**Background**

Makers of wood-machining centres need a motor spindle for their vertical Z slides. It hangs nose down and changes tools automatically. It also has a C-axis that aims angle heads, and a touch probe that is lowered to measure the work. Today these are three separate units, which crowd the slide and have to be aligned one by one.

**Goals**

- At least 10 kW from 12,000 to 16,000 rpm.
- Holder pulled in with at least 10 kN, and kept clamped if the air fails.
- Tool release still works when the 6 bar air supply sags to 5.5 bar.
- One million tool changes before overhaul.
- C-axis: endless rotation, at least 40 N m, angle held within 0.1 degree.
- Probe tip at least 115 mm below the nose face when lowered, and no more than 40 mm below it when raised.

**Constraints**

- Volume: 400 a year. Works cost: 9,000 euro or less.
- Tools: HSK-F63 to DIN 69893, up to 6 kg. Side load: 1,000 N at the nose.
- Angle heads: one 10 mm torque pin, 57.5 mm from the spindle axis.
- Slide: mounting face 160 mm wide, six M8 screws in two rows 110 mm apart at 70 mm pitch, 12 mm key.
- Depth: nothing more than 340 mm in front of the slide face, where the hood closes.
- Mass: 50 kg or less with C-axis and probe, without a tool.
- Supplies: inverter 380 V, 25 A; water 4 l/min at 3 bar; air 6 bar.
- Power, water and release air connect at the upper end.
- Probe: a bought wired unit, 60 mm in diameter, 86 mm from mounting face to stylus tip.
- Environment: fine wood dust and occasional splashes, IP54, two-shift work.

**Design reasoning**

I rate the spindle above the brief, at 12 kW from 12,000 to 18,000 rpm. The torque is then 12,000 / (2π × 200) = 9.5 N m. The other loads are 1,000 N sideways at the nose, 10 kN of pull-in, and a release force that 5.5 bar must still supply.

**Turning the cutter**

A belt drive would put a second motor on a crowded slide, so the motor goes round the shaft. A magnet rotor would waste less heat, but it needs magnets banded against 70 m/s at the rim. The cost aim decides for an induction cage: stamped sheet, 22 sawn copper bars and two brazed end rings. The rotor is 74.4 mm across and 110 mm long, so full torque asks for 9.5 / (2π × 0.0372² × 0.11) = 10 kPa of shear in the air gap, which is modest with water cooling. Four poles run at 18,000 rpm on 600 Hz plus slip.

The stator is shrunk into an aluminium sleeve with six ring channels. Water enters each ring on one side and leaves on the other. If 1.2 kW goes into 4 l/min, the water warms by about 4 K.

Two hybrid 50 mm bearings, back to back, stand close behind the nose. The side load puts 1,000 × 312 / 258 = 1.2 kN on them. The rear pair sits in a steel case that slides in a steel shield, pressed by six springs with 400 N. If the shaft runs 30 K hotter than the housing, it grows about 0.09 mm over that span, and the slide takes it up. The rotor is shrunk on a sleeve whose two lands differ by 0.5 mm in diameter. Oil pumped between them drives the sleeve off, so the front bearings can be changed without heating the rotor.

**Holding 10 kN and letting go with 5.5 bar**

Springs must hold the tool. If they pulled the holder directly, release would need more than 10 kN. Instead a cone spreads six grippers behind the holder's 30 degree shoulder. Its 25 degree part opens them quickly and its 12 degree part pulls in. I estimate that this multiplies the spring force by about four, so 2.8 kN gives 11 kN. With 188 N/mm and 8 mm of stroke, the springs reach 2.8 + 1.5 = 4.3 kN when open. There are 60 nested pairs of discs, so each pair moves only 0.13 mm per change.

The discs ride on a 14 mm drawbar with 252 mm between its end guides. Carrying their 0.65 kg, it would whirl at about 14,000 rpm, from (π/2)√(EI/mL⁴) with 4.2 kg/m. A hardened guide ring in the middle of the stack splits the span into 143 and 103 mm.

The body takes the slide's 160 mm. The motor leads come out inside the 132 mm housing bore, so their passages lie 58 mm from the axis and a piston can be about 100 mm at most. One such piston gives 7,474 mm² × 0.55 MPa = 4.1 kN, less than the discs alone. I put a second piston of 85 mm behind it on the same rod. Together they have 12,768 mm²: 7.7 kN at 6 bar and 7.0 kN at 5.5 bar.

The cylinder is bolted rigidly to the housing, so the front bearings carry the release force at standstill. A floating cylinder that grips the shaft would spare them, but the upper end carries the water, air and power connections, and all of them would have to move or be bridged. The bearing load stays open until the bearing maker has answered; if it is too high, the cylinder must float after all.

**Aiming the angle head, lowering the probe**

A ring round the nose has three sockets for the torque pin and runs on two thin bearings. A hollow torque motor could turn it directly but would strain the cost aim, so I buy an 80 mm servo with a 20:1 reducer. It stands beside the body, so the centres must be at least 80 + 40 = 120 mm apart. Two gears of 68 teeth, module 2, give 136 mm and share one tooth form. The torque is 2.4 × 20 = 48 N m. The reducer sits on an eccentric adapter; turning it moves the centres 0.2 mm either way to set the backlash.

The gear case reaches 296 mm from the slide face. A 60 mm probe in front of it would reach 356 mm and hit the hood, so the probe goes to the side. A pneumatic cylinder moves it 100 mm. The cylinder's rod can turn, so a separate 16 mm tube in a 70 mm ball bush guides the probe and carries its cable. At 2 bar the cylinder pushes 250 N, 53 mm off the tube. That is 13 N m, or about 190 N at each end of a bush rated for 1,230 N.

**Making 400 a year**

Mass and cost settle the body: extruded 6061. The housing is a hollow section, the cylinder block a solid one with the same outline. A 116 mm core cut from solid bar would be 6 kg of chips per spindle. The rear plate and gear case are milled from plate and the boxes from blocks, with round inside corners; the gear plate and yoke are laser-cut first. Cooling sleeve, pistons and bearing cover are turned and anodised, their fits masked.

Shaft, cone, target nut and push rod are turned from 16MnCr5, case-hardened and ground. The shield and bearing case are nitrided 42CrMo4, because they slide on each other. Gears are hobbed and nitrided. The six grippers are sawn from one turned ring, which needs parallel slits.

I buy the bearings, disc springs, seals, fittings, water strainer, valve, sensors, receptacles, servo with reducer, ball bush and probe cylinder.

**Order of assembly**

The wound stator is shrunk into its sleeve, and that into the housing. The shaft is built up complete with front bearings, rotor, grippers, drawbar and springs, then stroked and balanced. The front housing goes on, the shaft slides in from the nose, and the labyrinth cap closes it. Rear shield, springs, case, bearings and sensor carrier follow, then the cylinder, rear plate and boxes. The C-axis and probe come last. Two of the sensors are set under air through a hatch in the block.

**Check against the brief**

- Power and speed: to be tested. The motor is sized for 12 kW from 12,000 to 18,000 rpm, and I expect the front pair to allow about 21,000 rpm.
- Pull-in: 11 kN estimated, to be tested. Freshly pasted grippers may reach 14 to 15 kN, more than I would like, and they need new paste monthly. Whether grippers and holder stand 15 kN has to be worked out before release. The springs hold without air.
- Release at 5.5 bar: the springs are overcome, but the knock-out of a tight holder is to be tested. 7.0 kN less 4.3 kN for the discs and 0.4 kN for the return spring leaves 2.3 kN before friction. A stuck holder can put about 7 kN on the front bearings, and the bearing maker must confirm that.
- One million changes: to be tested. The return spring has the thinnest margin, about 1.2 in fatigue.
- C-axis: endless, met, as no stop or cable holds the ring. Torque: not shown yet. The 48 N m leaves out all losses, and reducer, gears, bearings and dust seals may take only 8 of it. Their drag has to be worked out; if it is more, the servo or the ratio must grow. Angle: missed so far, as the torque pin's play in its socket can alone reach 0.2 degree. The mesh takes 0.04 / 68 rad, or 0.03 degree, and the reducer adds its own; the whole is to be tested once the pin's fit is set.
- Probe: met, 131.5 mm below the nose when lowered, where 115 is asked, and 31.5 mm when raised, where 40 is allowed.
- HSK-F63 and slide pattern: met as drawn, with a taper of 38 mm gauge size behind a 63 mm face, and six M8 holes in rows 110 mm apart at 70 mm pitch on a 160 mm face. The 12 mm keyway is still open: at the general tolerance it may refuse the key or leave it loose, so its drawing needs a fit.
- Torque pin: missed so far. The sockets are 10 mm wide at 57.5 mm, but only to the general tolerance of 0.2 mm. A socket that much wider lets the head turn 0.2 / 57.5 rad, or 0.2 degree, and one that much narrower keeps the pin out. The fit has to be worked out from the limits of the buyer's pins and from how truly the ring runs round the spindle; the model doesn't have it yet.
- Tools of 6 kg: their weight of 59 N is small beside the pull-in; running them at speed is to be tested.
- Side load: 1.2 kN on the front pair; bearing life in two-shift work has to be calculated from it, then tested.
- Depth: met, 301 mm of 340 over the probe cylinder's elbows.
- Mass: missed. The whole is 56 kg with a 1.2 kg holder, so about 55 kg against 50. The spindle alone has 38 kg. The body alone cannot spare the difference: before release, about 5 kg must come out of body, steel parts and C-axis drive together, or the buyer must agree to whatever excess is left.
- Supplies: power, water and release air connect at the upper end, as asked. Motor current, estimated at 23 A for 12 kW, and water flow are to be tested. The water passage narrows to 2.3 mm where it crosses the sleeve's ribs, so a strainer of 0.5 mm mesh must go with each spindle, for the feed line; the model still lacks one.
- IP54: to be tested. Purge air leaves through the nose labyrinth.
- Cost: not costed; all parts and work must be priced against the 9,000 euro before release. The extruded body, the cage rotor and the bought servo drive serve it.

One service weakness remains: the power and thermistor receptacles must be unsoldered before the cylinder comes off, as they don't pass its 11 mm wire passages. Contacts that a tool releases from the insert would cure it, but receptacles with such contacts have still to be chosen. The model still has these soldered receptacles, and the 5 kg have not yet been taken out of it.

design.py (build123d, millimetres) builds the pieces and their assembly, and ends with product, the parts list, where each made piece names the folder of its shop programs. Its other words: bodies: what moves as one, the first standing still; joins: how the copies of a body hold; joints: a tree, each at 0 in the pose drawn; stops: copies that meet at the end of a range; couples: gears, screws, belts and cables; followers: pushed along until they touch; springs: their two ends; order: each copy with the way it comes from, and how far; show: about six seconds of the product at work; stands: false if it is held, hung or bolted down; mounted: what a wall, door or bench holds; part_of: the larger machine; yearly: how many are made in a year; spec: the ratings, loads, sizes and flows of such a product; harnesses: wires and cables with their ends, holds and runs, cut to length; tolerances: datums, sizes and fits that matter, by piece. Part 1 of 3:

FILE: design.py
"""Water-cooled 12 kW tool-change router spindle, HSK-F63, with C-axis and touch probe."""
from collections import namedtuple
from functools import cache
from math import acos, cos, degrees, pi, radians, sin, tan

from build123d import *


# Pieces are drawn with z along the spindle, pointing away from the tool, and y toward the slide face.
# A name that ends in _Z is a station


def polar(r, *angles):
    return [(r * cos(radians(a)), r * sin(radians(a))) for a in angles]


def corners(w, h, at=(0, 0)):
    return [(at[0] + i * w / 2, at[1] + j * h / 2) for i, j in ((1, 1), (-1, 1), (-1, -1), (1, -1))]


def shifted(places, by):
    return [(x + by[0], y + by[1]) for x, y in places]


# Threads: major diameter, pitch, tap drill, usual depth
Thread = namedtuple("Thread", "d pitch core depth")
M3, M4, M5 = Thread(3, 0.5, 2.5, 7.5), Thread(4, 0.7, 3.3, 10), Thread(5, 0.8, 4.2, 10)
M6, M8, M5_FINE = Thread(6, 1, 5, 14), Thread(8, 1.25, 6.8, 19), Thread(5, 0.5, 4.5, 13)
M8_FINE, M12_FINE, M12_GLAND = Thread(8, 1, 7, 10), Thread(12, 1.25, 10.8, 24), Thread(12, 1.5, 10.5, 21)
G18, G14 = Thread(9.73, 0.907, 8.8, 8.5), Thread(13.16, 1.337, 11.8, 12.5)  # ISO 228
NUT_PITCH, NUT_WIDTH, RELIEF, DRILL_POINT, LEAD, LEAD_ANGLE = 1.5, 14, 3, 140, 2.5, 20
LEAD_TAPER = 2 * tan(radians(LEAD_ANGLE))  # of a seal's lead-in, on the diameter, ISO 3601-2
CLEAR = {3: 3.4, 4: 4.5, 5: 5.5, 6: 6.6, 8: 9}
COUNTERBORE = {3: 6, 4: 8, 5: 10, 6: 11, 8: 15}
CENTRE, SIX = [(0, 0)], range(0, 360, 60)
FIT, SLIDE_FIT = 0.04, 0.06  # play of a spigot, or grip of a bush; play of a slide
NIP = 0.6  # gap under a cover that clamps a pair of bearings, each of which may be 0.25 narrow

# Section of the body
SIDE, CORNER, TIE_SCREWS = 160, 11, corners(128, 128)

# Nose: HSK-F63, DIN 69893
HSK_FACE, HSK_GAUGE, HSK_GAUGE_Z, HSK_TAPER, HSK_DEPTH = 63, 38, 5, 9.98, 26

# Bearings
Bearing = namedtuple("Bearing", "bore od width ball")
FRONT, REAR, THIN = Bearing(50, 80, 16, 6.35), Bearing(40, 68, 15, 8.1), Bearing(120, 136, 8, 4)
FRONT_Z, FRONT_SPACER, REAR_Z, REAR_SPACER = 28, 20, 294, 6
FRONT_NUT_Z = FRONT_Z + 2 * FRONT.width + FRONT_SPACER
REAR_NUT_Z = REAR_Z + 2 * REAR.width + REAR_SPACER

# Shaft and tool clamp
SHAFT_LENGTH, FRONT_THREAD_END = REAR_NUT_Z + 16, FRONT_NUT_Z + 16
GRIPPER_BORE, HEEL_Z, HEEL, HEEL_D, HEEL_ROOM, HEEL_ROOT, SLIT = 32.5, 48, 6, 36, 7.5, 1.2, 4
CLAW_Z, CLAW_D, FINGER_BORE, WAIST_D, WAIST_END_Z = 7, 30, 19.4, 25.2, 31
GARTER_Z, GARTER_D = 10.5, 26.8  # ahead of the claws' shoulders, clear of the pull
CROWN_Z, CROWN_D, CROWN_BORE, CROWN_LENGTH, NOTCH, NOTCH_DEPTH, CROWN_TOOTH = 55, 24, 18.5, 6, 2, 3, 1.9
CONE_Z, CONE_LENGTH, CONE_D, CONE_NECK, CONE_TOP_Z, CONE_GUIDE, CONE_SHANK = -2.5, 76.5, 24, 12.4, 4, 18, 51
CLAMP_ANGLE, SPREAD_ANGLE, KNEE_Z = 12, 25, 10.5  # the steep part spreads the grippers, the flat part pulls the holder in
KNEE_D = CONE_D - 2 * (KNEE_Z - CONE_TOP_Z) * tan(radians(CLAMP_ANGLE))
CONE_FOOT_Z = KNEE_Z + (KNEE_D - CONE_NECK) / 2 / tan(radians(SPREAD_ANGLE))
CONE_FLANK = [(CONE_D, CONE_TOP_Z - CONE_Z), (KNEE_D, KNEE_Z - CONE_Z), (CONE_NECK, CONE_FOOT_Z - CONE_Z)]
DRAWBAR_D, DRAWBAR_WAY, DRAWBAR_ENDS, BLOW_HOLE, DRAW_STROKE, EMPTY_STROKE = 14, 14.5, (18, 20), 4, 8, 2.5
GUIDE_END_Z = CONE_Z + CONE_LENGTH + EMPTY_STROKE  # the cone stops here when no holder is in
DISC_PAIRS, DISC_WAY, DISC_BORE, DISC_FLOOR_Z, DISC_WASHER = 60, 28.5, 30, 112, 2.5
DISC_Z = DISC_FLOOR_Z + DISC_WASHER
TARGET_Z, TARGET_LENGTH, TARGET_GUIDE_Z, RIM_Z, RIM_D, RIM = 326, 36, 316, 359, 37, 2  # the rear bearings pass over the rim
DISC_GUIDE, DISC_GUIDE_PLAY = 6, 0.03
HALF_STACK = (TARGET_Z - DISC_Z - DISC_GUIDE) / 2
SPANNER_HOLES, NOZZLE_D, NOZZLE, NOZZLE_WAY, BLOW_SEAT, BLOW_SEAT_DEPTH = polar(12, 0, 180), 8.8, 6, 9.5, 14, 2
CONE_GRIP, CONE_KEY, CONE_KEY_HOLE, LOCK_SCREW = 14, 6, 8, 8  # turning the cone sets the knock-out; the lock screw jams it
DRAWBAR_Z = CONE_Z + CONE_LENGTH - CONE_GRIP
DRAWBAR_LENGTH = TARGET_Z + DRAWBAR_ENDS[1] - DRAWBAR_Z

# Motor
STATOR_Z, STACK, STATOR_OD, STATOR_BORE, AIR_GAP, SLOTS, BARS = 138, 110, 120, 75, 0.3, 24, 22
WINDING_HEAD, LINER, END_RING, SHRINK, MOTOR_AMPS = 28, 0.45, 10, 0.1, 25
ROTOR_BORE, BAR_D, BAR_HOLE, BAR_PLACES = 52, 5, 5.1, polar(33.4, *[360 * k / BARS for k in range(BARS)])
BAR_SLIT = 1.5  # opens each rotor slot to the air gap, so that little flux leaks round its bar
HEAD_Z, THERMISTOR_AT = STATOR_Z + STACK + WINDING_HEAD, (49, 0)

# Rotor sleeve: it grips the shaft on two lands of unlike size, and oil pumped in between them drives it off
HUB_Z, HUB_LENGTH, HUB_LANDS, LAND, HUB_GRIP, OIL_ROOM, OIL_Z = 117, 169, (46, 45.5), 18, 0.05, 46.6, 264
TRIM_D, TRIM_RING, TRIM_FLANGE_Z, TRIM_FLANGE, TRIM_HOLES = 72, 10, 259, 16, polar(31, *range(30, 360, 60))

# Housing and cooling
HOUSING_Z, HOUSING_LENGTH, HOUSING_BORE, HOUSING_MOUTH, SLEEVE_Z, SHIELD_Z = 96, 218, 132, 116, 118, 292
JACKET_D, JACKET_END_Z, PILOT_D, PILOT_END_Z = 130, 268, 128, 134  # the bore is stepped, so that no O-ring rubs over a port
SHIELD_LEAD = 0.5  # no seal touches the rear mouth, and the purge O-ring's seat lies close beside it
CHANNEL_D, CHANNEL_WIDTH, CHANNELS, SLEEVE_SEALS = 125, 16, range(25, 126, 20), (10.5, 141)
RIBS, RIB_FLAT = [z + CHANNELS.step / 2 for z in CHANNELS[:-1]], 62.7
WEEP_D, WEEP_Z, EYE_Y, EYE_Z = 3, (122.5, JACKET_END_Z + 2), -45, 280
MOUNT_HOLES, KEYWAY, KEYWAY_DEPTH = [(x, z) for x in (-55, 55) for z in (39, 109, 179)], 12, 4
PAD = 0.5  # the milled slide face stands proud of its neighbours

# Ports on the rear plate, and the drillings behind them
WATER, VALVE_PORT, AIR_PORTS = [(-43, -63), (43, -63)], (-70, 0), [(0, -46.5), (0, -69)]
RETURN_WAY, PURGE_WAY = shifted(AIR_PORTS, (0, -2))
WATER_D, AIR_D, RELEASE_D, PURGE_Z, SEAL_DEPTH = 6, 4, 5, 101, 1.15
WATER_Z = (SLEEVE_Z + CHANNELS[0], SLEEVE_Z + CHANNELS[-1])
WATER_SEAT, AIR_SEAT, WIRE_D, WIRE_WAYS = 11, 8, 11, polar(58, 125, 0)

# Front housing and labyrinth
NOSE_Z, NOSE_D, FLANGE_Z, FLANGE_D, FLANGE_SPIGOT, FLANGE_SINK = 24, 100.5, 81, 144, 10, 6.5
LABYRINTH_Z, LABYRINTH_SINK, PURGE_FLOOR = 4, 6, 16
FLANGE_SCREWS, NOSE_SCREWS, NOSE_PURGE = polar(65, *SIX), polar(44.5, *SIX), (0, -44.5)

# Rear bearing case and sensors
SHIELD_LENGTH, SHIELD_HUB, PULLER_HOLES = 28, 86, polar(56, 90, 270)
CASE_D, CASE_PLAY, CASE_Z, CASE_FLANGE_Z, CARRIER_Z, CARRIER_LENGTH, CARRIER_D, CARRIER_FLAT = 78, 0.02, 284, 322, 332, 30, 92, 42
PRELOAD_SPRINGS, PRELOAD_Z, PRELOAD_POCKET, PRELOAD_D, PRELOAD_WIRE = polar(45, *range(30, 360, 60)), 304, 8.5, 8, 1.2
CASE_PIN, PIN_D, PIN_DEPTH, CARRIER_SCREWS = polar(45, 240), 4, 8, polar(42, 60, 180, 300)
SENSOR_LENGTH, SENSOR_GAP, SENSOR_SLOT, SETTING, REAR_NUT_D = 34, 0.5, 6, 2, 58
SENSORS = [(337, 0), (RIM_Z - DRAW_STROKE, -20), (RIM_Z, 20)]  # turning, open, clamped on a holder; the last two slide by SETTING each way
SENSOR_FACES = [d / 2 + SENSOR_GAP for d in (REAR_NUT_D, RIM_D, RIM_D)]
SLIDER_LENGTH, SLIDER_WIDTH, SLIDER, SLIDER_PITCH = 22, 10, 5, 11
SLIDER_SLOT = [(SLIDER_PITCH - SETTING, 0), (SLIDER_PITCH + SETTING, 0)]
WINDOW_Z, WINDOW, HATCH, HATCH_THICK, HATCH_SCREWS = 344, (42, 86, 9), (58, 108), 3, corners(46, 96)

# Tandem release cylinder
BLOCK_Z, BLOCK_LENGTH, ROOM_D, ROOM_END_Z, WEB_Z, WEB, TIE_SINK = HOUSING_Z + HOUSING_LENGTH, 126, 130, 367, 394, 10, 12
FRONT_PISTON_D, PISTON_D, PISTON_HUB, PISTON_SEAL = 100, 85, 16, 6
ROD_D, ROD_LENGTH, ROD_HOLE, ROD_GAP, ROD_GROOVE = 22, 128, 5, 4, 26.4
PISTON_SEATS, SEAT_LENGTH, HUB_RECESS, HUB_LEAD = (20, 24), 15, 3.5, 1.5  # the rod is stepped, so that its seals pass none of the pistons' grooves
CIRCLIP, CIRCLIP_GROOVE, CIRCLIP_ROOT = 1.2, 1.3, {20: 19, 22: 21, 24: 22.9}  # DIN 471
STROKE, ROD_Z = DRAW_STROKE + ROD_GAP, TARGET_Z + TARGET_LENGTH + ROD_GAP
PISTON_Z = (WEB_Z - 1 - PISTON_HUB, WEB_Z + WEB + STROKE)
FEED_Z = (WEB_Z - 2.5, PISTON_Z[1] + PISTON_HUB - 1.5)
RETURN_Z, COLLAR_Z, COLLAR, RETURN_D, RETURN_WIRE, RETURN_ROOM = 440, 477, 3, 37, 3.6, 39
HUB_CLIPS, COLLAR_CLIP_Z = (HUB_RECESS - CIRCLIP, PISTON_HUB - HUB_RECESS), COLLAR_Z + COLLAR

# Rear plate and cap
PLATE_Z, PLATE, PLATE_SINK = BLOCK_Z + BLOCK_LENGTH, 18, 6
RELEASE_DEPTH, RETURN_DEPTH = PLATE_Z - FEED_Z[0] + 3, PLATE_Z - WEB_Z - WEB - 2
TOP_Z, PLATE_SPIGOT, HEAD_SEALS = PLATE_Z + PLATE, PLATE_Z - PISTON_Z[1] - PISTON_HUB, -4.5
PLATE_SCREWS = polar(70.5, 20, 70, 100, 160, 200, 250, 290, 330)
EARTH_BOLT, CAP_D, CAP_HEIGHT, CAP_FLANGE_D, CAP_FLANGE, CAP_SCREWS = (2.5, 72), 46, 26, 59, 4, polar(26.2, 77, 197, 317)

# Boxes and receptacles; places are from the middle of each box
Case = namedtuple("Case", "at w h height ways screws sockets")  # ways: (diameter, place) for the wires, then for the earth lug
Socket = namedtuple("Socket", "flange thick pitch hole")
POWER = Case((-44, 55), 80, 50, 19, [(32, (9.5, 0)), (24, (-21, -6))], [(-28, 12), (32, 0), (-7, 17), (-7, -17)], [(9.5, 0)])
SIGNAL = Case((56, 14.5), 43, 81, 24, [(24, (0, -10))], corners(20, 58), [(0, 8), (0, -24)])
BIG, SMALL = Socket(44.5, 3, 34.9, 35), Socket(25, 2, 18.3, 16)  # threaded circular shell 24; M16 circular
GASKET, SQUEEZED, LID, WALL, BOX_RADIUS, LID_SINK, POWER_PINS, SIGNAL_PINS, CUPS = 1, 0.85, 5, 3, 4, 3, 9, 3.2, 10
BOX_SCREWS = shifted(POWER.screws, POWER.at) + shifted(SIGNAL.screws, SIGNAL.at)
EARTH_AT, BOND_HOLE = (-70.5, 47), 8.5  # the stud in the rear plate, and room in the gasket for the box's toothed washers

# Quick-exhaust valve; u runs along it from its port
VALVE_TILT, VALVE_HEIGHT, VALVE_TOP, VALVE_FOOT, BANJO, BANJO_WASHER, BANJO_SEAT = 21, 22, 12, -27.5, 13.5, 1.5, 10
TUBE, TUBE_WALL, TUBE_SEAT, AIR_TUBE, BLOW_TUBE, BANJO_TUBE, FEED_TUBE, DRAIN_TUBE = 8, 1, 3, 28, 19, 40, 28, 46

# C-axis
MODULE, TEETH, BACKLASH, GEAR_Z, GEAR_WIDTH, GEAR_HUB = 2, 68, 0.02, 62, 14, 26
SERVO_AT, MESH = (0, -MODULE * TEETH), 180 / TEETH
SERVO, SERVO_Z, SERVO_LENGTH, SERVO_SCREWS = 80, 236, 214, polar(45, 45, 135, 225, 315)
SERVO_COVER_SCREWS, TERMINAL_SCREWS, SERVO_CABLES = [(-35, 20), (35, 20), (14, -36)], [(59, 17), (59, -28)], [(60, 2), (60, -15)]
REDUCER_SPIGOT, REDUCER_SHAFT, REDUCER_SCREWS = 60, 20, polar(35, 45, 135, 225, 315)  # planetary 80
SERVO_EAR, TERMINAL_STEP = 1.5, 3
ECCENTRIC, ADAPTER_D, ADAPTER_SPIGOT, ADAPTER_SIDE, ADAPTER, ADAPTER_WAY = 3, 88, 10, 94, 6, 44  # turning the adapter sets the mesh
ADAPTER_AT, REDUCER_Z, ADAPTER_SCREWS = (ECCENTRIC, SERVO_AT[1]), HOUSING_Z + ADAPTER, polar(51, 45, 135, 225, 315)
ADAPTER_SLOTS = [polar(51, a - 4, a + 4) for a in (45, 135, 225, 315)]
GEAR_PLATE_SCREWS, GREASE_Y, GREASE_Z, WIPER, HOME_LENGTH = [(-71, -42), (71, -42)], (-110, 26), GEAR_Z + GEAR_WIDTH / 2, 2.5, 24
KEY, KEY_TOP, GEAR_SET_SCREW, GEAR_HOLES, GEAR_HOLE, HOME_MARK, MARK_D = 6, 12.8, 18, polar(37, *range(30, 360, 60)), 25, (-55, 0), 12
GEAR_CASE_Z, GEAR_PLATE_Z, GEAR_FLOOR_Z, GEAR_WELL, GEAR_WELL_FLOOR, CASE_SINK, THIN_Z, THIN_SHOULDER = 40, 84, 61, 110, 5, 22, 42, 131
TAIL_SCREWS, COVER_Z, COVER_SINK, COVER_SCREWS = shifted(polar(76, 215, 325), SERVO_AT), 29, 4.5, polar(73.5, *SIX)
RING_Z, RING_BORE, RING_D, RING_SEAL_Z, RING_SCREWS, RING_PIN = 14, 101, 130, 34, polar(55.2, *SIX), polar(55.2, 30)
SOCKETS, SOCKET_D, SOCKET_DEPTH = polar(57.5, 90, 210, 330), 10, 12  # for an angle head's torque pin
RING_GEAR_Z, RING_THREAD = THIN_Z + 2 * THIN.width, M4._replace(depth=12)

# Probe lift: ISO 15552 cylinder 40 x 105
LIFT_AT, LIFT_SIDE, LIFT_LENGTH, LIFT_STROKE, LIFT_SPIGOT, LIFT_SCREWS, LIFT_PORTS = (98, -169.5), 54, 210, 100, 35, corners(38, 38), (14, 196)
GUIDE_AT, GUIDE_D, GUIDE_BORE, GUIDE_ENDS, YOKE_Z, YOKE, YOKE_SINK, EYE_SEAT = (114, -119), 16, 7, (18, 24), 54.5, 20, 8.5, 34
JUNCTION_Z, JUNCTION_SIDE, JUNCTION_LENGTH, JUNCTION_RADIUS, PROBE_SCREWS = 317, 22, 48, 3, polar(14, 60, 180, 300)
BUSH_D, BUSH_LENGTH, BUSH_PILOT, GUIDE_WAY, GUIDE_SIDE, GUIDE_SCREWS, STOP_WASHER = 28, 70, 9, 17, 40, corners(30, 30), 6
LIFT_SPRING_Z, LIFT_SPRING_D, LIFT_WIRE, LIFT_SPRING_ROOM, SWITCH_LENGTH = 159, 21, 1.5, 22.5, 25
STOP_Z, GUIDE_Z = JUNCTION_Z - STOP_WASHER, YOKE_Z + YOKE - GUIDE_ENDS[0]
GUIDE_LENGTH, GUIDE_HEIGHT = STOP_Z + GUIDE_ENDS[1] - GUIDE_Z, STOP_Z - LIFT_STROKE - HOUSING_Z
YOKE_EYE = (LIFT_AT[0] - GUIDE_AT[0], LIFT_AT[1] - GUIDE_AT[1])
AXIS_HEIGHT = 220

# Cross holes (mouth, way, diameter, depth, thread)
PLUG = M5._replace(depth=6.5)
HOUSING_CROSS_HOLES = [((x, -SIDE / 2, z - HOUSING_Z), (0, 1, 0), M8_FINE.core, 36, M8_FINE) for (x, _), z in zip(WATER, WATER_Z)]
HOUSING_CROSS_HOLES += [((0, -SIDE / 2, PURGE_Z - HOUSING_Z), (0, 1, 0), PLUG.core, 24, PLUG)]
HOUSING_CROSS_HOLES += [((-SIDE / 2, 0, z - HOUSING_Z), (1, 0, 0), WEEP_D, 18) for z in WEEP_Z]  # a leak runs out here, ahead of the winding
HOUSING_CROSS_HOLES += [((k * SIDE / 2, EYE_Y, EYE_Z - HOUSING_Z), (-k, 0, 0), M8.core, 22, M8) for k in (-1, 1)]  # for swivel lifting eyes
BLOCK_CROSS_HOLES = [((-SIDE / 2, 0, z - BLOCK_Z), (1, 0, 0), PLUG.core, 40, PLUG) for z in FEED_Z]
BLOCK_CROSS_HOLES += [((-SIDE / 2, 0, WINDOW_Z - BLOCK_Z), (1, 0, 0), G18.core, 17, G18)]  # vents the motor and the front piston
OIL_PORTS = [((k * TRIM_D / 2, 0, OIL_Z - HUB_Z), (-k, 0, 0), PLUG.core, 14, PLUG) for k in (-1, 1)]
GREASE_HOLES = [((-SIDE / 2, y, GREASE_Z - GEAR_CASE_Z), (1, 0, 0), M6.core, 16, M6._replace(depth=8)) for y in GREASE_Y]
NOSE_CROSS_HOLE = ((0, -HOUSING_MOUTH / 2, PURGE_Z - NOSE_Z), (0, 1, 0), PLUG.core, 16)
SENSOR_HOLES = [((*polar(CARRIER_FLAT, a)[0], z - ahead - CARRIER_Z), (*polar(-1, a)[0], 0), t.core, 15, t._replace(depth=13))
                for (z, a), (ahead, t) in zip(SENSORS, [(0, M5_FINE)] + 2 * [(SLIDER_PITCH, M3)])]
SET_SCREW_HOLE = ((REDUCER_SHAFT, 0, GEAR_SET_SCREW), (-1, 0, 0), M5.core, 13, M5)

CUT = Mode.SUBTRACT


# Features; each works on the piece that is being built

def boss(d, z0, z1, at=CENTRE, mode=Mode.ADD):
    with Locations(*[(x, y, (z0 + z1) / 2) for x, y in at]):
        Cylinder(d / 2, abs(z1 - z0), mode=mode)


def bore(d, z0, z1, at=CENTRE):
    boss(d, z0, z1, at, CUT)


def hexagon(flats, z0, z1, mode=Mode.ADD):
    with BuildSketch(Plane.XY.offset(z0)) as section:
        RegularPolygon(flats / 2, 6, major_radius=False)
    extrude(section.sketch, z1 - z0, mode=mode)


def turned(*outline, mode=Mode.ADD):
    """Revolves an outline of (diameter, z) corners."""
    with BuildSketch(Plane.XZ) as section:
        Polygon(*[(d / 2, z) for d, z in outline], align=None)
    return revolve(section.sketch, Axis.Z, mode=mode)


def groove(d0, d1, z, width):
    turned((d0, z - width / 2), (d1, z - width / 2), (d1, z + width / 2), (d0, z + width / 2), mode=CUT)


def lead_in(d, z, way, length=LEAD):
    """Eases a seal into a bore."""
    turned((0, z), (d + length * LEAD_TAPER, z), (d, z + way * length), (0, z + way * length), mode=CUT)


def slots(lines, width):
    with BuildSketch() as outline:
        for a, b in lines:
            SlotCenterPoint((Vector(a) + Vector(b)) / 2, b, width)
    return outline.sketch


def rims(*rings):
    """The circular edges at (diameter, z)."""
    return [e for e in edges().filter_by(GeomType.CIRCLE) for d, z in rings
            if abs(2 * e.radius - d) < 0.25 and (e.arc_center - Vector(0, 0, z)).length < 0.15]


def drilled(mouths, way, d, depth, thread=None):
    """Holes that end in a drill's point, with a thread at the mouth if one is given."""
    mouth = [(d, thread.depth), (thread.d, thread.depth), (thread.d, 0)] if thread else [(d, 0)]
    tool = turned((0, 0), (0, depth + d / 2 / tan(radians(DRILL_POINT / 2))), (d, depth), *mouth, mode=Mode.PRIVATE)
    add([Plane(origin=p, z_dir=way) * tool for p in mouths], mode=CUT)


def cross_drilled(*holes):
    for mouth, *sizes in holes:
        drilled([mouth], *sizes)


def tapped(thread, z, way, at):
    drilled([(x, y, z) for x, y in at], (0, 0, way), thread.core, thread.depth + 2 * thread.pitch, thread)


def screw_holes(d, head_z, far_z, at, sink=0):
    bore(CLEAR[d], head_z, far_z, at)
    if sink:
        bore(COUNTERBORE[d], head_z, head_z + (sink if far_z > head_z else -sink), at)


def taper_d(z):
    return HSK_GAUGE - (z - HSK_GAUGE_Z) / HSK_TAPER


def cone_d(z):
    return CONE_D - 2 * (z - CONE_TOP_Z) * tan(radians(CLAMP_ANGLE))


def shoulder_z(d):
    """The holder's 30 degree clamping shoulder."""
    return 14.13 + (29 - d) / 2 * tan(radians(30))


# Sketches

def body_outline(pad=0):
    with BuildSketch() as outline:
        with Locations((0, pad / 2)):
            Rectangle(SIDE, SIDE + pad)
        chamfer(outline.vertices().group_by(Axis.Y)[0], CORNER)
    return outline.sketch


def case_outline(ear=False):
    with BuildSketch() as outline:
        RectangleRounded(SIDE, SIDE, 6)
        Rectangle(SIDE, -SERVO_AT[1], align=(Align.CENTER, Align.MAX))
        with Locations(SERVO_AT):
            Circle(SIDE / 2)
        if ear:
            with Locations((80, -147.5)):
                RectangleRounded(120, 105, 12)
            fillet([outline.vertices().sort_by_distance(p)[0] for p in ((80, -95, 0), (48, -200, 0))], 12)
    return outline.sketch


@cache
def gear_outline():
    pitch_r = MODULE * TEETH / 2
    base_r = pitch_r * cos(radians(20))

    def half_tooth(r):
        roll = acos(base_r / r)
        return degrees((pi * MODULE / 2 - BACKLASH) / (2 * pitch_r) + tan(radians(20)) - radians(20) - tan(roll) + roll)

    radii = (pitch_r - 1.25 * MODULE, pitch_r, pitch_r + MODULE)
    flanks = [[polar(r, 360 * k / TEETH - side * half_tooth(r))[0] for r in radii[::side]] for k in range(TEETH) for side in (1, -1)]
    with BuildSketch() as outline:
        with BuildLine():
            for flank, following in zip(flanks, flanks[1:] + flanks[:1]):
                ThreePointArc(*flank)
                Line(flank[-1], following[0])
        make_face()
    return outline.sketch


def rounded(w, h, radius=BOX_RADIUS):
    with BuildSketch() as outline:
        RectangleRounded(w, h, radius)
    return outline.sketch


def box_room(case):
    with BuildSketch() as room:
        Rectangle(case.w - 2 * WALL, case.h - 2 * WALL)
        chamfer(room.vertices(), 8)
        fillet(room.vertices(), 6)
    return room.sketch


def lid_screws(case):
    return corners(case.w - 2 * BOX_RADIUS, case.h - 2 * BOX_RADIUS)


def socket_screws(case, socket):
    return [p for at in case.sockets for p in corners(socket.pitch, socket.pitch, at)]


def yoke_outline():
    with BuildSketch() as outline:
        SlotCenterPoint(Vector(YOKE_EYE) / 2, YOKE_EYE, 26)
        Circle(20)
        fillet(outline.vertices().filter_by(lambda v: v.Y < -1 and Vector(v).length < 21), 10)
    return outline.sketch


# Shaft and tool clamp

def make_shaft():
    with BuildPart() as shaft:
        boss(HSK_FACE, 0, FRONT_Z - 2)
        boss(59, 0, FRONT_Z)
        boss(FRONT.bore, FRONT_Z, FRONT_THREAD_END)  # seat 7010, then M50x1.5
        boss(48, FRONT_THREAD_END, HUB_Z)
        for d, length in zip(HUB_LANDS, (LAND, HUB_LENGTH)):
            boss(d + HUB_GRIP, HUB_Z, HUB_Z + length)
        boss(45, HUB_Z, REAR_Z)
        boss(REAR.bore, REAR_Z, SHAFT_LENGTH)  # seat 7008, then M40x1.5
        for d, z in ((FRONT.bore, FRONT_NUT_Z), (REAR.bore, REAR_NUT_Z)):
            groove(d - 2.3, d, z, RELIEF)
        turned((0, 0), (taper_d(0), 0), (taper_d(HSK_DEPTH), HSK_DEPTH), (0, HSK_DEPTH), mode=CUT)  # HSK-F63
        bore(GRIPPER_BORE, HSK_DEPTH, HEEL_Z + HEEL_ROOM + 1)
        bore(CROWN_D, HEEL_Z, CROWN_Z + CROWN_LENGTH)
        bore(HEEL_D + 0.25, HEEL_Z, HEEL_Z + HEEL_ROOM)
        bore(CONE_GUIDE, HEEL_Z, GUIDE_END_Z)
        bore(DRAWBAR_WAY, HEEL_Z, DISC_FLOOR_Z)
        bore(DISC_WAY, DISC_FLOOR_Z, SHAFT_LENGTH)
        bore(DISC_BORE, TARGET_GUIDE_Z, SHAFT_LENGTH)
        chamfer(rims((FRONT.bore, FRONT_THREAD_END), (REAR.bore, SHAFT_LENGTH), (HSK_FACE, 0)), 0.9)
        chamfer(rims((DISC_WAY, TARGET_GUIDE_Z)), 0.5)
    return shaft.part


def gripper_ring():
    """The waist lies in the holder's mouth; behind it the finger is thick."""
    pad_end = CONE_TOP_Z + (CONE_D - FINGER_BORE) / 2 / tan(radians(CLAMP_ANGLE))
    with BuildPart() as ring:
        turned((cone_d(CLAW_Z), CLAW_Z), (28, CLAW_Z), (CLAW_D, 8.5), (CLAW_D, shoulder_z(CLAW_D)), (WAIST_D, shoulder_z(WAIST_D)),
               (WAIST_D, HSK_DEPTH), (CLAW_D, WAIST_END_Z), (CLAW_D, HEEL_Z), (HEEL_D, HEEL_Z), (HEEL_D, HEEL_Z + 1),
               (HEEL_D - 1, HEEL_Z + HEEL), (FINGER_BORE, HEEL_Z + HEEL), (FINGER_BORE, pad_end))
        groove(GARTER_D, HEEL_D, GARTER_Z, 2)
    return ring.part


@cache
def make_gripper():
    with BuildPart() as gripper:
        add(gripper_ring())
        fillet(rims((CLAW_D, HEEL_Z)), HEEL_ROOT)
        with BuildSketch():  # a sixth of the ring, between parallel slits
            Polygon(*shifted(CENTRE + polar(30, -30, 30), (SLIT, 0)), align=None)
        extrude(amount=60, mode=Mode.INTERSECT)
        with Locations((0, 0, HEEL_Z + HEEL)):
            Box(HEEL_D + 1, NOTCH, 2 * NOTCH_DEPTH, mode=CUT)
    return gripper.part


def make_gripper_crown():
    """Its teeth stand in the notches of the heels and keep the grippers evenly spaced."""
    with BuildPart() as crown:
        with PolarLocations(CROWN_D / 2, len(SIX)):
            Box(8, CROWN_TOOTH, 2 * (CROWN_LENGTH + NOTCH_DEPTH))
        boss(CROWN_D + 1, 0, CROWN_LENGTH)
        boss(CROWN_D + FIT, 0, CROWN_LENGTH + NOTCH_DEPTH, mode=Mode.INTERSECT)
        bore(CROWN_BORE, 0, CROWN_LENGTH + NOTCH_DEPTH)
        chamfer(rims((CROWN_D, 0)), 0.5)
    return crown.part


def make_cone():
    with BuildPart() as cone:
        turned((0, 0), (18, 0), (CONE_D, 3), *CONE_FLANK, (CONE_NECK, CONE_SHANK - 8),
               (CONE_GUIDE - SLIDE_FIT, CONE_SHANK), (CONE_GUIDE - SLIDE_FIT, CONE_LENGTH), (0, CONE_LENGTH))
        chamfer(rims((CONE_GUIDE, CONE_LENGTH)), 0.5)
        tapped(M12_FINE, CONE_LENGTH, -1, CENTRE)
        bore(ROD_HOLE, 0, CONE_LENGTH)
        drilled([(0, 0, 0)], (0, 0, 1), CONE_KEY, CONE_KEY_HOLE)
        hexagon(CONE_KEY + SLIDE_FIT, 0, CONE_KEY, CUT)
    return cone.part


def stud_ended(d, hole, length, thread, ends):
    """A hollow ground bar with a thread and its relief at each end."""
    with BuildPart() as bar:
        boss(thread.d, 0, length)
        boss(d, ends[0], length - ends[1])
        for z in (ends[0] - RELIEF / 2, length - ends[1] + RELIEF / 2):
            groove(thread.d - 2, thread.d, z, RELIEF)
        chamfer(rims((thread.d, 0), (thread.d, length)), 1)
        bore(hole, 0, length)
    return bar.part


def make_drawbar():
    return stud_ended(DRAWBAR_D, BLOW_HOLE, DRAWBAR_LENGTH, M12_FINE, DRAWBAR_ENDS)


def make_target_nut():
    with BuildPart() as nut:
        boss(DISC_BORE - SLIDE_FIT, 0, TARGET_LENGTH)
        boss(RIM_D, RIM_Z - RIM / 2 - TARGET_Z, RIM_Z + RIM / 2 - TARGET_Z)
        chamfer(rims((DISC_BORE, 0)), 0.5)
        tapped(M12_FINE, 0, 1, CENTRE)
        bore(NOZZLE_WAY, 0, TARGET_LENGTH)
        bore(BLOW_SEAT, TARGET_LENGTH - BLOW_SEAT_DEPTH, TARGET_LENGTH)  # the push rod's O-ring seals here
        drilled([(*p, TARGET_LENGTH) for p in SPANNER_HOLES], (0, 0, -1), PIN_D, PIN_D)  # for a pin spanner
    return nut.part


def ring_of(bore_d, outside, length):
    with BuildPart() as ring:
        boss(outside, 0, length)
        bore(bore_d, 0, length)
    return ring.part


def spacer_of(bore_d, outside, length):
    with BuildPart() as spacer:
        add(ring_of(bore_d, outside, length))
        chamfer(rims((bore_d, 0), (outside, 0)), 0.5)
    return spacer.part


def make_front_inner_spacer():
    return spacer_of(FRONT.bore + FIT, 59, FRONT_SPACER)


def make_front_outer_spacer():
    return spacer_of(71, FRONT.od - FIT, FRONT_SPACER)


def make_rear_inner_spacer():
    return spacer_of(REAR.bore + FIT, 48, REAR_SPACER)


def make_rear_outer_spacer():
    return spacer_of(60, REAR.od - FIT, REAR_SPACER)


def make_disc_guide():
    """Slides between the halves of the disc stack, and keeps the drawbar from whirling."""
    inside, outside = DRAWBAR_D + DISC_GUIDE_PLAY, DISC_WAY - DISC_GUIDE_PLAY
    with BuildPart() as guide:
        add(ring_of(inside, outside, DISC_GUIDE))
        for d, size in ((inside, 0.5), (outside, 0.2)):
            chamfer(rims((d, 0), (d, DISC_GUIDE)), size)
    return guide.part


def make_preload_spring():
    return ring_of(PRELOAD_D - 2 * PRELOAD_WIRE, PRELOAD_D, CASE_FLANGE_Z - PRELOAD_Z)


def make_return_spring():
    return ring_of(RETURN_D - 2 * RETURN_WIRE, RETURN_D, COLLAR_Z - RETURN_Z)


def make_lift_spring():
    return ring_of(LIFT_SPRING_D - 2 * LIFT_WIRE, LIFT_SPRING_D, STOP_Z - LIFT_SPRING_Z)


# Motor

def stator_slots(liner=0):
    with BuildSketch() as slots:
        with PolarLocations(STATOR_BORE / 2, SLOTS):
            Polygon((1, -1.2), (2, -2.8), (13.2, -4.3), (13.2, 4.3), (2, 2.8), (1, 1.2), align=None)
        if liner:
            offset(amount=-liner, kind=Kind.INTERSECTION)
    return slots.sketch


def make_stator_stack():
    with BuildPart() as stack:
        with BuildSketch():
            Circle((STATOR_OD + SHRINK) / 2)
            Circle(STATOR_BORE / 2, mode=CUT)
            add(stator_slots(), mode=CUT)
            with PolarLocations(STATOR_BORE / 2, SLOTS):
                Rectangle(3, 2.4, mode=CUT)
        extrude(amount=STACK)
    return stack.part


def make_winding():
    """Three phases in star, with laced heads; slot liner and resin fill the rest of each slot"""
    with BuildPart() as winding:
        extrude(Pos(0, 0, -3) * stator_slots(LINER), STACK + 6)
        extrude(stator_slots(-2 * LINER), -3)  # the liners' folded cuffs seat on the stack's front face
        boss(108, -WINDING_HEAD, -3)
        boss(108, STACK + 3, STACK + WINDING_HEAD)
        bore(STATOR_BORE + 3, -WINDING_HEAD, STACK + WINDING_HEAD)
        chamfer(rims(*[(d, z) for d in (108, STATOR_BORE + 3) for z in (-WINDING_HEAD, STACK + WINDING_HEAD)]), 2)
    return winding.part


def make_rotor_stack(stock=0):
    with BuildPart() as stack:
        with BuildSketch():
            Circle(STATOR_BORE / 2 - AIR_GAP + stock)
            Circle(ROTOR_BORE / 2 - stock, mode=CUT)
            with Locations(*BAR_PLACES):
                Circle(BAR_HOLE / 2, mode=CUT)
            with PolarLocations(STATOR_BORE / 2, BARS):
                Rectangle(BAR_HOLE, BAR_SLIT, mode=CUT)
        extrude(amount=STACK)
    return stack.part


def make_rotor_bar():
    with BuildPart() as bar:
        boss(BAR_D, 0, STACK + 2 * END_RING)
    return bar.part


def make_end_ring():
    with BuildPart() as ring:
        add(ring_of(ROTOR_BORE + 4, STATOR_BORE - 1, END_RING))
        bore(BAR_HOLE, 0, END_RING, BAR_PLACES)
    return ring.part


def make_rotor_sleeve():
    flange = TRIM_FLANGE_Z - HUB_Z
    with BuildPart() as sleeve:
        boss(ROTOR_BORE + HUB_GRIP, 0, HUB_LENGTH)
        boss(ROTOR_BORE + 3, STATOR_Z + STACK - HUB_Z, HUB_LENGTH)
        boss(TRIM_D, flange, flange + TRIM_FLANGE)
        bore(HUB_LANDS[1], 0, HUB_LENGTH)
        bore(HUB_LANDS[0], 0, LAND)
        bore(OIL_ROOM, LAND, HUB_LENGTH - LAND)
        chamfer(rims((ROTOR_BORE, 0)), 0.5)
        cross_drilled(*OIL_PORTS)
        tapped(M4, flange + TRIM_FLANGE, -1, TRIM_HOLES)  # take set screws as the balancing asks
    return sleeve.part


def make_balance_ring():
    with BuildPart() as ring:
        add(ring_of(ROTOR_BORE, TRIM_D, TRIM_RING))
        bore(M4.d, 0, TRIM_RING, TRIM_HOLES)
    return ring.part


def make_cooling_sleeve():
    length = SHIELD_Z - SLEEVE_Z
    with BuildPart() as sleeve:
        boss(PILOT_D - SLIDE_FIT, 0, length)
        boss(JACKET_D + SHRINK, CHANNELS[0], length)
        bore(STATOR_OD - 4, 0, length)
        bore(STATOR_OD, STATOR_Z - SLEEVE_Z, length)
        chamfer(rims((PILOT_D, 0), (STATOR_OD, length)), 1)
        groove(CHANNEL_D, HOUSING_BORE, WEEP_Z[0] - SLEEVE_Z, WEEP_D)
        for d, z in zip((PILOT_D, JACKET_D), SLEEVE_SEALS):
            groove(d - 4.8, HOUSING_BORE, z, 4)
        for z in CHANNELS:
            groove(CHANNEL_D, HOUSING_BORE, z, CHANNEL_WIDTH)
        for k, z in enumerate(RIBS):  # the water crosses each rib at a flat, on alternate sides
            with Locations((0, (-1) ** k * (RIB_FLAT + 5), z)):
                Box(60, 10, 8, mode=CUT)
    return sleeve.part


# Housings

def make_housing():
    with BuildPart() as housing:
        extrude(body_outline(PAD), HOUSING_LENGTH)
        bore(HOUSING_MOUTH, 0, HOUSING_LENGTH)
        for d, z0, z1, lead in ((PILOT_D, SLEEVE_Z, PILOT_END_Z, LEAD), (JACKET_D, PILOT_END_Z, JACKET_END_Z, LEAD),
                                (HOUSING_BORE, JACKET_END_Z, BLOCK_Z, SHIELD_LEAD)):
            bore(d, z0 - HOUSING_Z, z1 - HOUSING_Z)
            lead_in(d, z1 - HOUSING_Z, -1, lead)
        tapped(M8, 0, 1, TIE_SCREWS)
        tapped(M8, HOUSING_LENGTH, -1, TIE_SCREWS)
        tapped(M6, 0, 1, FLANGE_SCREWS + GEAR_PLATE_SCREWS)
        for (x, y), z in zip(WATER, WATER_Z):
            drilled([(x, y, HOUSING_LENGTH)], (0, 0, -1), WATER_D, BLOCK_Z - z)
        drilled([(*PURGE_WAY, HOUSING_LENGTH)], (0, 0, -1), AIR_D, BLOCK_Z - PURGE_Z)
        cross_drilled(*HOUSING_CROSS_HOLES)
        bore(WATER_SEAT, HOUSING_LENGTH - SEAL_DEPTH, HOUSING_LENGTH, WATER)
        bore(AIR_SEAT, HOUSING_LENGTH - SEAL_DEPTH, HOUSING_LENGTH, [PURGE_WAY])
        drilled([(x, SIDE / 2 + PAD, z) for x, z in MOUNT_HOLES], (0, -1, 0), M8.core, M8.depth + 2 * M8.pitch, M8)  # to the Z slide
        with Locations((0, SIDE / 2 + PAD, HOUSING_LENGTH / 2)):
            Box(KEYWAY, 2 * KEYWAY_DEPTH, HOUSING_LENGTH, mode=CUT)
    return housing.part


def make_front_housing():
    flange, seat = FLANGE_Z - NOSE_Z, HOUSING_Z - NOSE_Z
    with BuildPart() as housing:
        boss(NOSE_D, 0, flange)
        boss(FLANGE_D - FIT, flange, seat)
        boss(HOUSING_MOUTH - FIT, seat, seat + FLANGE_SPIGOT)
        bore(STATOR_BORE, 0, seat + FLANGE_SPIGOT)
        bore(FRONT.od, 0, FRONT_NUT_Z - NOSE_Z)  # seat 7010
        chamfer(rims((FRONT.od, 0), (NOSE_D, 0), (FLANGE_D, flange), (HOUSING_MOUTH, seat + FLANGE_SPIGOT)), 0.8)
        groove(RING_BORE - 2 * WIPER, NOSE_D, RING_SEAL_Z - NOSE_Z, 4)
        screw_holes(6, flange, seat, FLANGE_SCREWS, FLANGE_SINK)
        tapped(M4, 0, 1, NOSE_SCREWS)
        drilled([(*NOSE_PURGE, 0)], (0, 0, 1), AIR_D, PURGE_Z - NOSE_Z)
        cross_drilled(NOSE_CROSS_HOLE)
    return housing.part


def make_labyrinth_cap():
    face, length = NOSE_Z - NIP - LABYRINTH_Z, FRONT_Z - LABYRINTH_Z
    with BuildPart() as cap:
        boss(NOSE_D, 0, face)
        boss(FRONT.od - FIT, face, length)
        bore(HSK_FACE + 1, 0, length)
        bore(73, PURGE_FLOOR, length)
        chamfer(rims((NOSE_D, 0), (FRONT.od, length)), 0.8)
        for z in (4, 8.5, 13):
            groove(HSK_FACE, HSK_FACE + 5, z, 2)
        screw_holes(4, 0, face, NOSE_SCREWS, LABYRINTH_SINK)
        with BuildSketch(Plane.XY.offset(PURGE_FLOOR)):  # leads the purge air in front of the bearing; a fifth blows out the drive ring
            SlotCenterPoint((0, -38), NOSE_PURGE, AIR_D)
        extrude(amount=length, mode=CUT)
    return cap.part


def make_rear_shield():
    with BuildPart() as shield:
        boss(HOUSING_BORE + SHRINK, 0, BLOCK_Z - SHIELD_Z - 1)
        boss(ROOM_D - FIT, 0, SHIELD_LENGTH)  # centres the cylinder block
        boss(SHIELD_HUB, CASE_Z - SHIELD_Z, 0)
        bore(CASE_D, CASE_Z - SHIELD_Z, SHIELD_LENGTH)
        chamfer(rims((HOUSING_BORE, 0), (CASE_D, SHIELD_LENGTH)), 0.5)
        bore(WIRE_D, 0, SHIELD_LENGTH, WIRE_WAYS)
        bore(PRELOAD_POCKET, PRELOAD_Z - SHIELD_Z, SHIELD_LENGTH, PRELOAD_SPRINGS)
        drilled([(*CASE_PIN[0], SHIELD_LENGTH)], (0, 0, -1), PIN_D, PIN_DEPTH + 1)
        tapped(M6, SHIELD_LENGTH, -1, PULLER_HOLES)
    return shield.part


def make_bearing_case():
    flange, length = CASE_FLANGE_Z - CASE_Z, CARRIER_Z - NIP - CASE_Z
    with BuildPart() as case:
        boss(CASE_D - CASE_PLAY, 0, flange)  # the shield's shrink fit takes half of this play
        boss(99, flange, length)
        bore(60, 0, length)
        bore(REAR.od, REAR_Z - CASE_Z, length)  # seat 7008
        chamfer(rims((CASE_D, 0)), 1)
        bore(M4.d, flange, length, CARRIER_SCREWS)
        bore(CLEAR[PIN_D], flange, length, CASE_PIN)
    return case.part


def make_sensor_carrier():
    with BuildPart() as carrier:
        boss(CARRIER_D, 0, CARRIER_LENGTH)
        boss(REAR.od - FIT, REAR_NUT_Z - CARRIER_Z, 0)  # clamps the outer rings
        bore(62, REAR_NUT_Z - CARRIER_Z, CARRIER_LENGTH)
        chamfer(rims((REAR.od, REAR_NUT_Z - CARRIER_Z)), 0.5)
        screw_holes(4, CARRIER_LENGTH, 0, CARRIER_SCREWS)
        with Locations(*[Rot(0, 0, a) * Pos(CARRIER_FLAT + 5, 0, CARRIER_LENGTH / 2) for _, a in SENSORS]):
            Box(10, 50, CARRIER_LENGTH, mode=CUT)
        for z, a in SENSORS[1:]:
            with Locations(Rot(0, 0, a) * Pos(CARRIER_FLAT, 0, z - SETTING - SENSOR_SLOT / 2 - CARRIER_Z)):
                Box(30, SENSOR_SLOT, CARRIER_LENGTH, align=(Align.CENTER, Align.CENTER, Align.MIN), mode=CUT)
        cross_drilled(*SENSOR_HOLES)
    return carrier.part


def make_sensor_slider():
    """Set so that its sensor drops out when the drawbar is 0.5 short of home, or of the knock-out's end."""
    with BuildPart() as slider:
        with Locations(((SLIDER_PITCH + SETTING) / 2, 0, SLIDER / 2)):
            Box(SLIDER_LENGTH, SLIDER_WIDTH, SLIDER)
        bore(M5_FINE.d, 0, SLIDER)
        extrude(slots([SLIDER_SLOT], CLEAR[3]), SLIDER, mode=CUT)
    return slider.part


# Release cylinder

def window():  # the sensors are set and changed through it
    return Pos(SIDE / 2, 0, WINDOW_Z - BLOCK_Z) * Rot(0, 90, 0) * rounded(*WINDOW)


def make_cylinder_block():
    web = WEB_Z - BLOCK_Z
    with BuildPart() as block:
        extrude(body_outline(), BLOCK_LENGTH)
        bore(ROOM_D, 0, ROOM_END_Z - BLOCK_Z)
        bore(FRONT_PISTON_D, 0, web)
        bore(PISTON_D, web + WEB, BLOCK_LENGTH)
        bore(-2 * RETURN_WAY[1], web + WEB + 1, web + WEB + 5)  # the return air comes in by this undercut
        bore(ROD_D, 0, BLOCK_LENGTH)
        groove(ROD_D, ROD_GROOVE, web + WEB / 2, 3.4)
        lead_in(FRONT_PISTON_D, ROOM_END_Z - BLOCK_Z, 1)
        lead_in(PISTON_D, BLOCK_LENGTH, -1)
        extrude(window(), -SIDE / 2, mode=CUT)
        drilled([(SIDE / 2, y, WINDOW_Z - BLOCK_Z + z) for z, y in HATCH_SCREWS], (-1, 0, 0), M4.core, M4.depth + 2 * M4.pitch, M4)
        screw_holes(8, BLOCK_LENGTH, 0, TIE_SCREWS, TIE_SINK)
        tapped(M5, BLOCK_LENGTH, -1, PLATE_SCREWS)
        bore(WIRE_D, 0, BLOCK_LENGTH, WIRE_WAYS)
        bore(WATER_D, 0, BLOCK_LENGTH, WATER)
        bore(AIR_D, 0, BLOCK_LENGTH, [PURGE_WAY])
        drilled([(*RETURN_WAY, BLOCK_LENGTH)], (0, 0, -1), AIR_D, RETURN_DEPTH)
        drilled([(*VALVE_PORT, BLOCK_LENGTH)], (0, 0, -1), RELEASE_D, RELEASE_DEPTH)
        cross_drilled(*BLOCK_CROSS_HOLES)
        bore(WATER_SEAT, BLOCK_LENGTH - SEAL_DEPTH, BLOCK_LENGTH, WATER)
        bore(AIR_SEAT, BLOCK_LENGTH - SEAL_DEPTH, BLOCK_LENGTH, [PURGE_WAY, RETURN_WAY, VALVE_PORT])
    return block.part


def hatch_of(thick):
    with BuildPart() as hatch:
        extrude(rounded(*HATCH), thick)
        screw_holes(4, thick, 0, HATCH_SCREWS)
    return hatch.part


def make_hatch():
    return hatch_of(HATCH_THICK)


def make_hatch_gasket():
    return hatch_of(GASKET)


def piston_of(d, seat):
    with BuildPart() as piston:
        boss(d - 0.2, 3, PISTON_HUB - 3)
        boss(48, 0, PISTON_HUB)  # the stop faces
        bore(seat, 0, PISTON_HUB)
        for z, way in ((0, 1), (PISTON_HUB, -1)):
            bore(36, z, z + way * HUB_RECESS)
            lead_in(seat, z + way * HUB_RECESS, way, HUB_LEAD)
        groove(d - 2 * PISTON_SEAL, d, PISTON_HUB / 2, 4)
    return piston.part


def make_front_piston():
    return piston_of(FRONT_PISTON_D, PISTON_SEATS[0])


def make_piston():
    return piston_of(PISTON_D, PISTON_SEATS[1])

def make_push_rod():
    d, front, rear = (size - SLIDE_FIT for size in (ROD_D, *PISTON_SEATS))
    hubs = [z - ROD_Z for z in PISTON_Z]
    foot, middle = hubs[0] + PISTON_HUB, hubs[1] + PISTON_HUB / 2
    land = [(d, foot + (d - front) / LEAD_TAPER), (d, ROD_LENGTH - LEAD)]  # the seals run here, and come on by a blended lead-in at each end
    with BuildPart() as rod:
        turned((0, 0), (front, 0), (front, foot), *land, (d - LEAD * LEAD_TAPER, ROD_LENGTH), (0, ROD_LENGTH))
        fillet(rims(*land), 2)
        chamfer(rims((front, 0)), 0.5)
        boss(rear, middle - SEAT_LENGTH / 2, middle + SEAT_LENGTH / 2)
        # The nozzle hands the blow air to the drawbar
        turned((0, 0), (0, -NOZZLE), (NOZZLE_D - LEAD * LEAD_TAPER, -NOZZLE), (NOZZLE_D, LEAD - NOZZLE), (NOZZLE_D, 0))
        groove(8, NOZZLE_D, -1.25, 2.5)
        for seat, z in zip(PISTON_SEATS, hubs):
            groove(seat - 2.4, seat, z + PISTON_HUB / 2, 2.1)
            for clip in HUB_CLIPS:
                groove(CIRCLIP_ROOT[seat], seat, z + clip + CIRCLIP / 2, CIRCLIP_GROOVE)
        groove(CIRCLIP_ROOT[ROD_D], ROD_D, COLLAR_CLIP_Z + CIRCLIP / 2 - ROD_Z, CIRCLIP_GROOVE)
        tapped(G18, ROD_LENGTH, -1, CENTRE)
        bore(ROD_HOLE, -NOZZLE, ROD_LENGTH)
    return rod.part


def make_spring_collar():
    with BuildPart() as collar:
        boss(RETURN_D + 1, 0, COLLAR)
        boss(RETURN_D - 2 * RETURN_WIRE - 1, -5, 0)
        bore(ROD_D, -5, COLLAR)
    return collar.part


def make_rear_plate():
    with BuildPart() as plate:
        extrude(body_outline(), PLATE)
        boss(PISTON_D - SLIDE_FIT, -PLATE_SPIGOT, 0)  # the cylinder's head
        groove(80.2, PISTON_D, HEAD_SEALS, 4)
        bore(ROD_D, -PLATE_SPIGOT, PLATE)
        groove(ROD_D, ROD_GROOVE, HEAD_SEALS, 3.4)
        chamfer(rims((PISTON_D, -PLATE_SPIGOT)), 0.5)
        bore(RETURN_ROOM, RETURN_Z - PLATE_Z, PLATE)
        screw_holes(5, PLATE, 0, PLATE_SCREWS, PLATE_SINK)
        tapped(G14, PLATE, -1, WATER)
        tapped(G18, PLATE, -1, AIR_PORTS + [VALVE_PORT])
        bore(WATER_D, 0, PLATE, WATER)
        bore(AIR_D, 0, PLATE, [RETURN_WAY, PURGE_WAY])
        bore(RELEASE_D, 0, PLATE, [VALVE_PORT])
        tapped(M3, PLATE, -1, CAP_SCREWS)
        bore(M6.d, 0, PLATE, [EARTH_BOLT])
        for case in (POWER, SIGNAL):
            d, place = case.ways[0]
            bore(d, 0, PLATE, shifted([place], case.at))
        tapped(M4, PLATE, -1, BOX_SCREWS + [EARTH_AT])
    return plate.part


def make_spring_cap():
    with BuildPart() as cap:
        boss(CAP_FLANGE_D, 0, CAP_FLANGE)
        boss(CAP_D, 0, CAP_HEIGHT)
        chamfer(rims((CAP_D, CAP_HEIGHT)), 0.8)
        bore(RETURN_ROOM, 0, CAP_HEIGHT - 2)
        bore(ROD_D + 1.5, 0, CAP_HEIGHT)
        screw_holes(3, CAP_FLANGE, 0, CAP_SCREWS)
    return cap.part


# Connection boxes

def box_of(case):
    with BuildPart() as box:
        extrude(rounded(case.w, case.h), case.height)
        extrude(Pos(0, 0, WALL) * box_room(case), case.height, mode=CUT)
        for d, place in case.ways:
            bore(d, 0, WALL, [place])
        screw_holes(4, WALL, 0, case.screws)
        tapped(M3, case.height, -1, lid_screws(case))
    return box.part


def lid_of(case, socket):
    with BuildPart() as lid:
        extrude(rounded(case.w, case.h), LID)
        screw_holes(3, LID, 0, lid_screws(case), LID_SINK)
        bore(socket.hole, 0, LID, case.sockets)
        bore(M3.d, 0, LID, socket_screws(case, socket))
    return lid.part


def box_gasket_of(case, hole):
    with BuildPart() as gasket:
        extrude(rounded(case.w, case.h), GASKET)
        for d, place in case.ways:
            bore(d, 0, GASKET, [place])
        bore(hole, 0, GASKET, case.screws)
    return gasket.part


def socket_gasket_of(socket):
    with BuildPart() as gasket:
        extrude(rounded(socket.flange + 1.5, socket.flange + 1.5), GASKET)
        bore(socket.hole, 0, GASKET)
        screw_holes(3, GASKET, 0, corners(socket.pitch, socket.pitch))
    return gasket.part


def make_power_box():
    return box_of(POWER)


def make_signal_box():
    return box_of(SIGNAL)


def make_power_lid():
    return lid_of(POWER, BIG)


def make_signal_lid():
    return lid_of(SIGNAL, SMALL)


def make_power_box_gasket():
    return box_gasket_of(POWER, BOND_HOLE)


def make_signal_box_gasket():
    return box_gasket_of(SIGNAL, CLEAR[4])


def make_power_socket_gasket():
    return socket_gasket_of(BIG)


def make_signal_socket_gasket():
    return socket_gasket_of(SMALL)


# C-axis

def make_gear_plate():
    thick = HOUSING_Z - GEAR_PLATE_Z
    with BuildPart() as plate:
        extrude(case_outline(ear=True), thick)
        bore(FLANGE_D, 0, thick)
        bore(ADAPTER_D, 0, thick, [ADAPTER_AT])
        bore(M6.d, 0, thick, shifted(ADAPTER_SCREWS, ADAPTER_AT))
        bore(LIFT_SPIGOT, 0, thick, [LIFT_AT])
        bore(GUIDE_WAY, 0, thick, [GUIDE_AT])
        bore(BUSH_D, thick - BUSH_PILOT, thick, [GUIDE_AT])
        bore(M8_FINE.d, 0, thick, shifted([HOME_MARK], SERVO_AT))
        screw_holes(8, 0, thick, TIE_SCREWS)
        screw_holes(6, 0, thick, shifted(LIFT_SCREWS, LIFT_AT) + GEAR_PLATE_SCREWS, FLANGE_SINK)
        screw_holes(5, 0, thick, shifted(GUIDE_SCREWS, GUIDE_AT))
        screw_holes(4, thick, 0, TAIL_SCREWS)
    return plate.part


def make_reducer_adapter():
    seat = (-ECCENTRIC, 0)
    with BuildPart() as adapter:
        extrude(rounded(ADAPTER_SIDE, ADAPTER_SIDE), ADAPTER)
        boss(ADAPTER_D - FIT, -ADAPTER_SPIGOT, 0)
        chamfer(rims((ADAPTER_D, -ADAPTER_SPIGOT)), 0.5)
        bore(REDUCER_SPIGOT, 0, ADAPTER, [seat])  # planetary 80
        bore(ADAPTER_WAY, -ADAPTER_SPIGOT, 0, [seat])
        screw_holes(6, -ADAPTER_SPIGOT, ADAPTER, shifted(REDUCER_SCREWS, seat))
        extrude(slots(ADAPTER_SLOTS, CLEAR[6]), ADAPTER, mode=CUT)
    return adapter.part
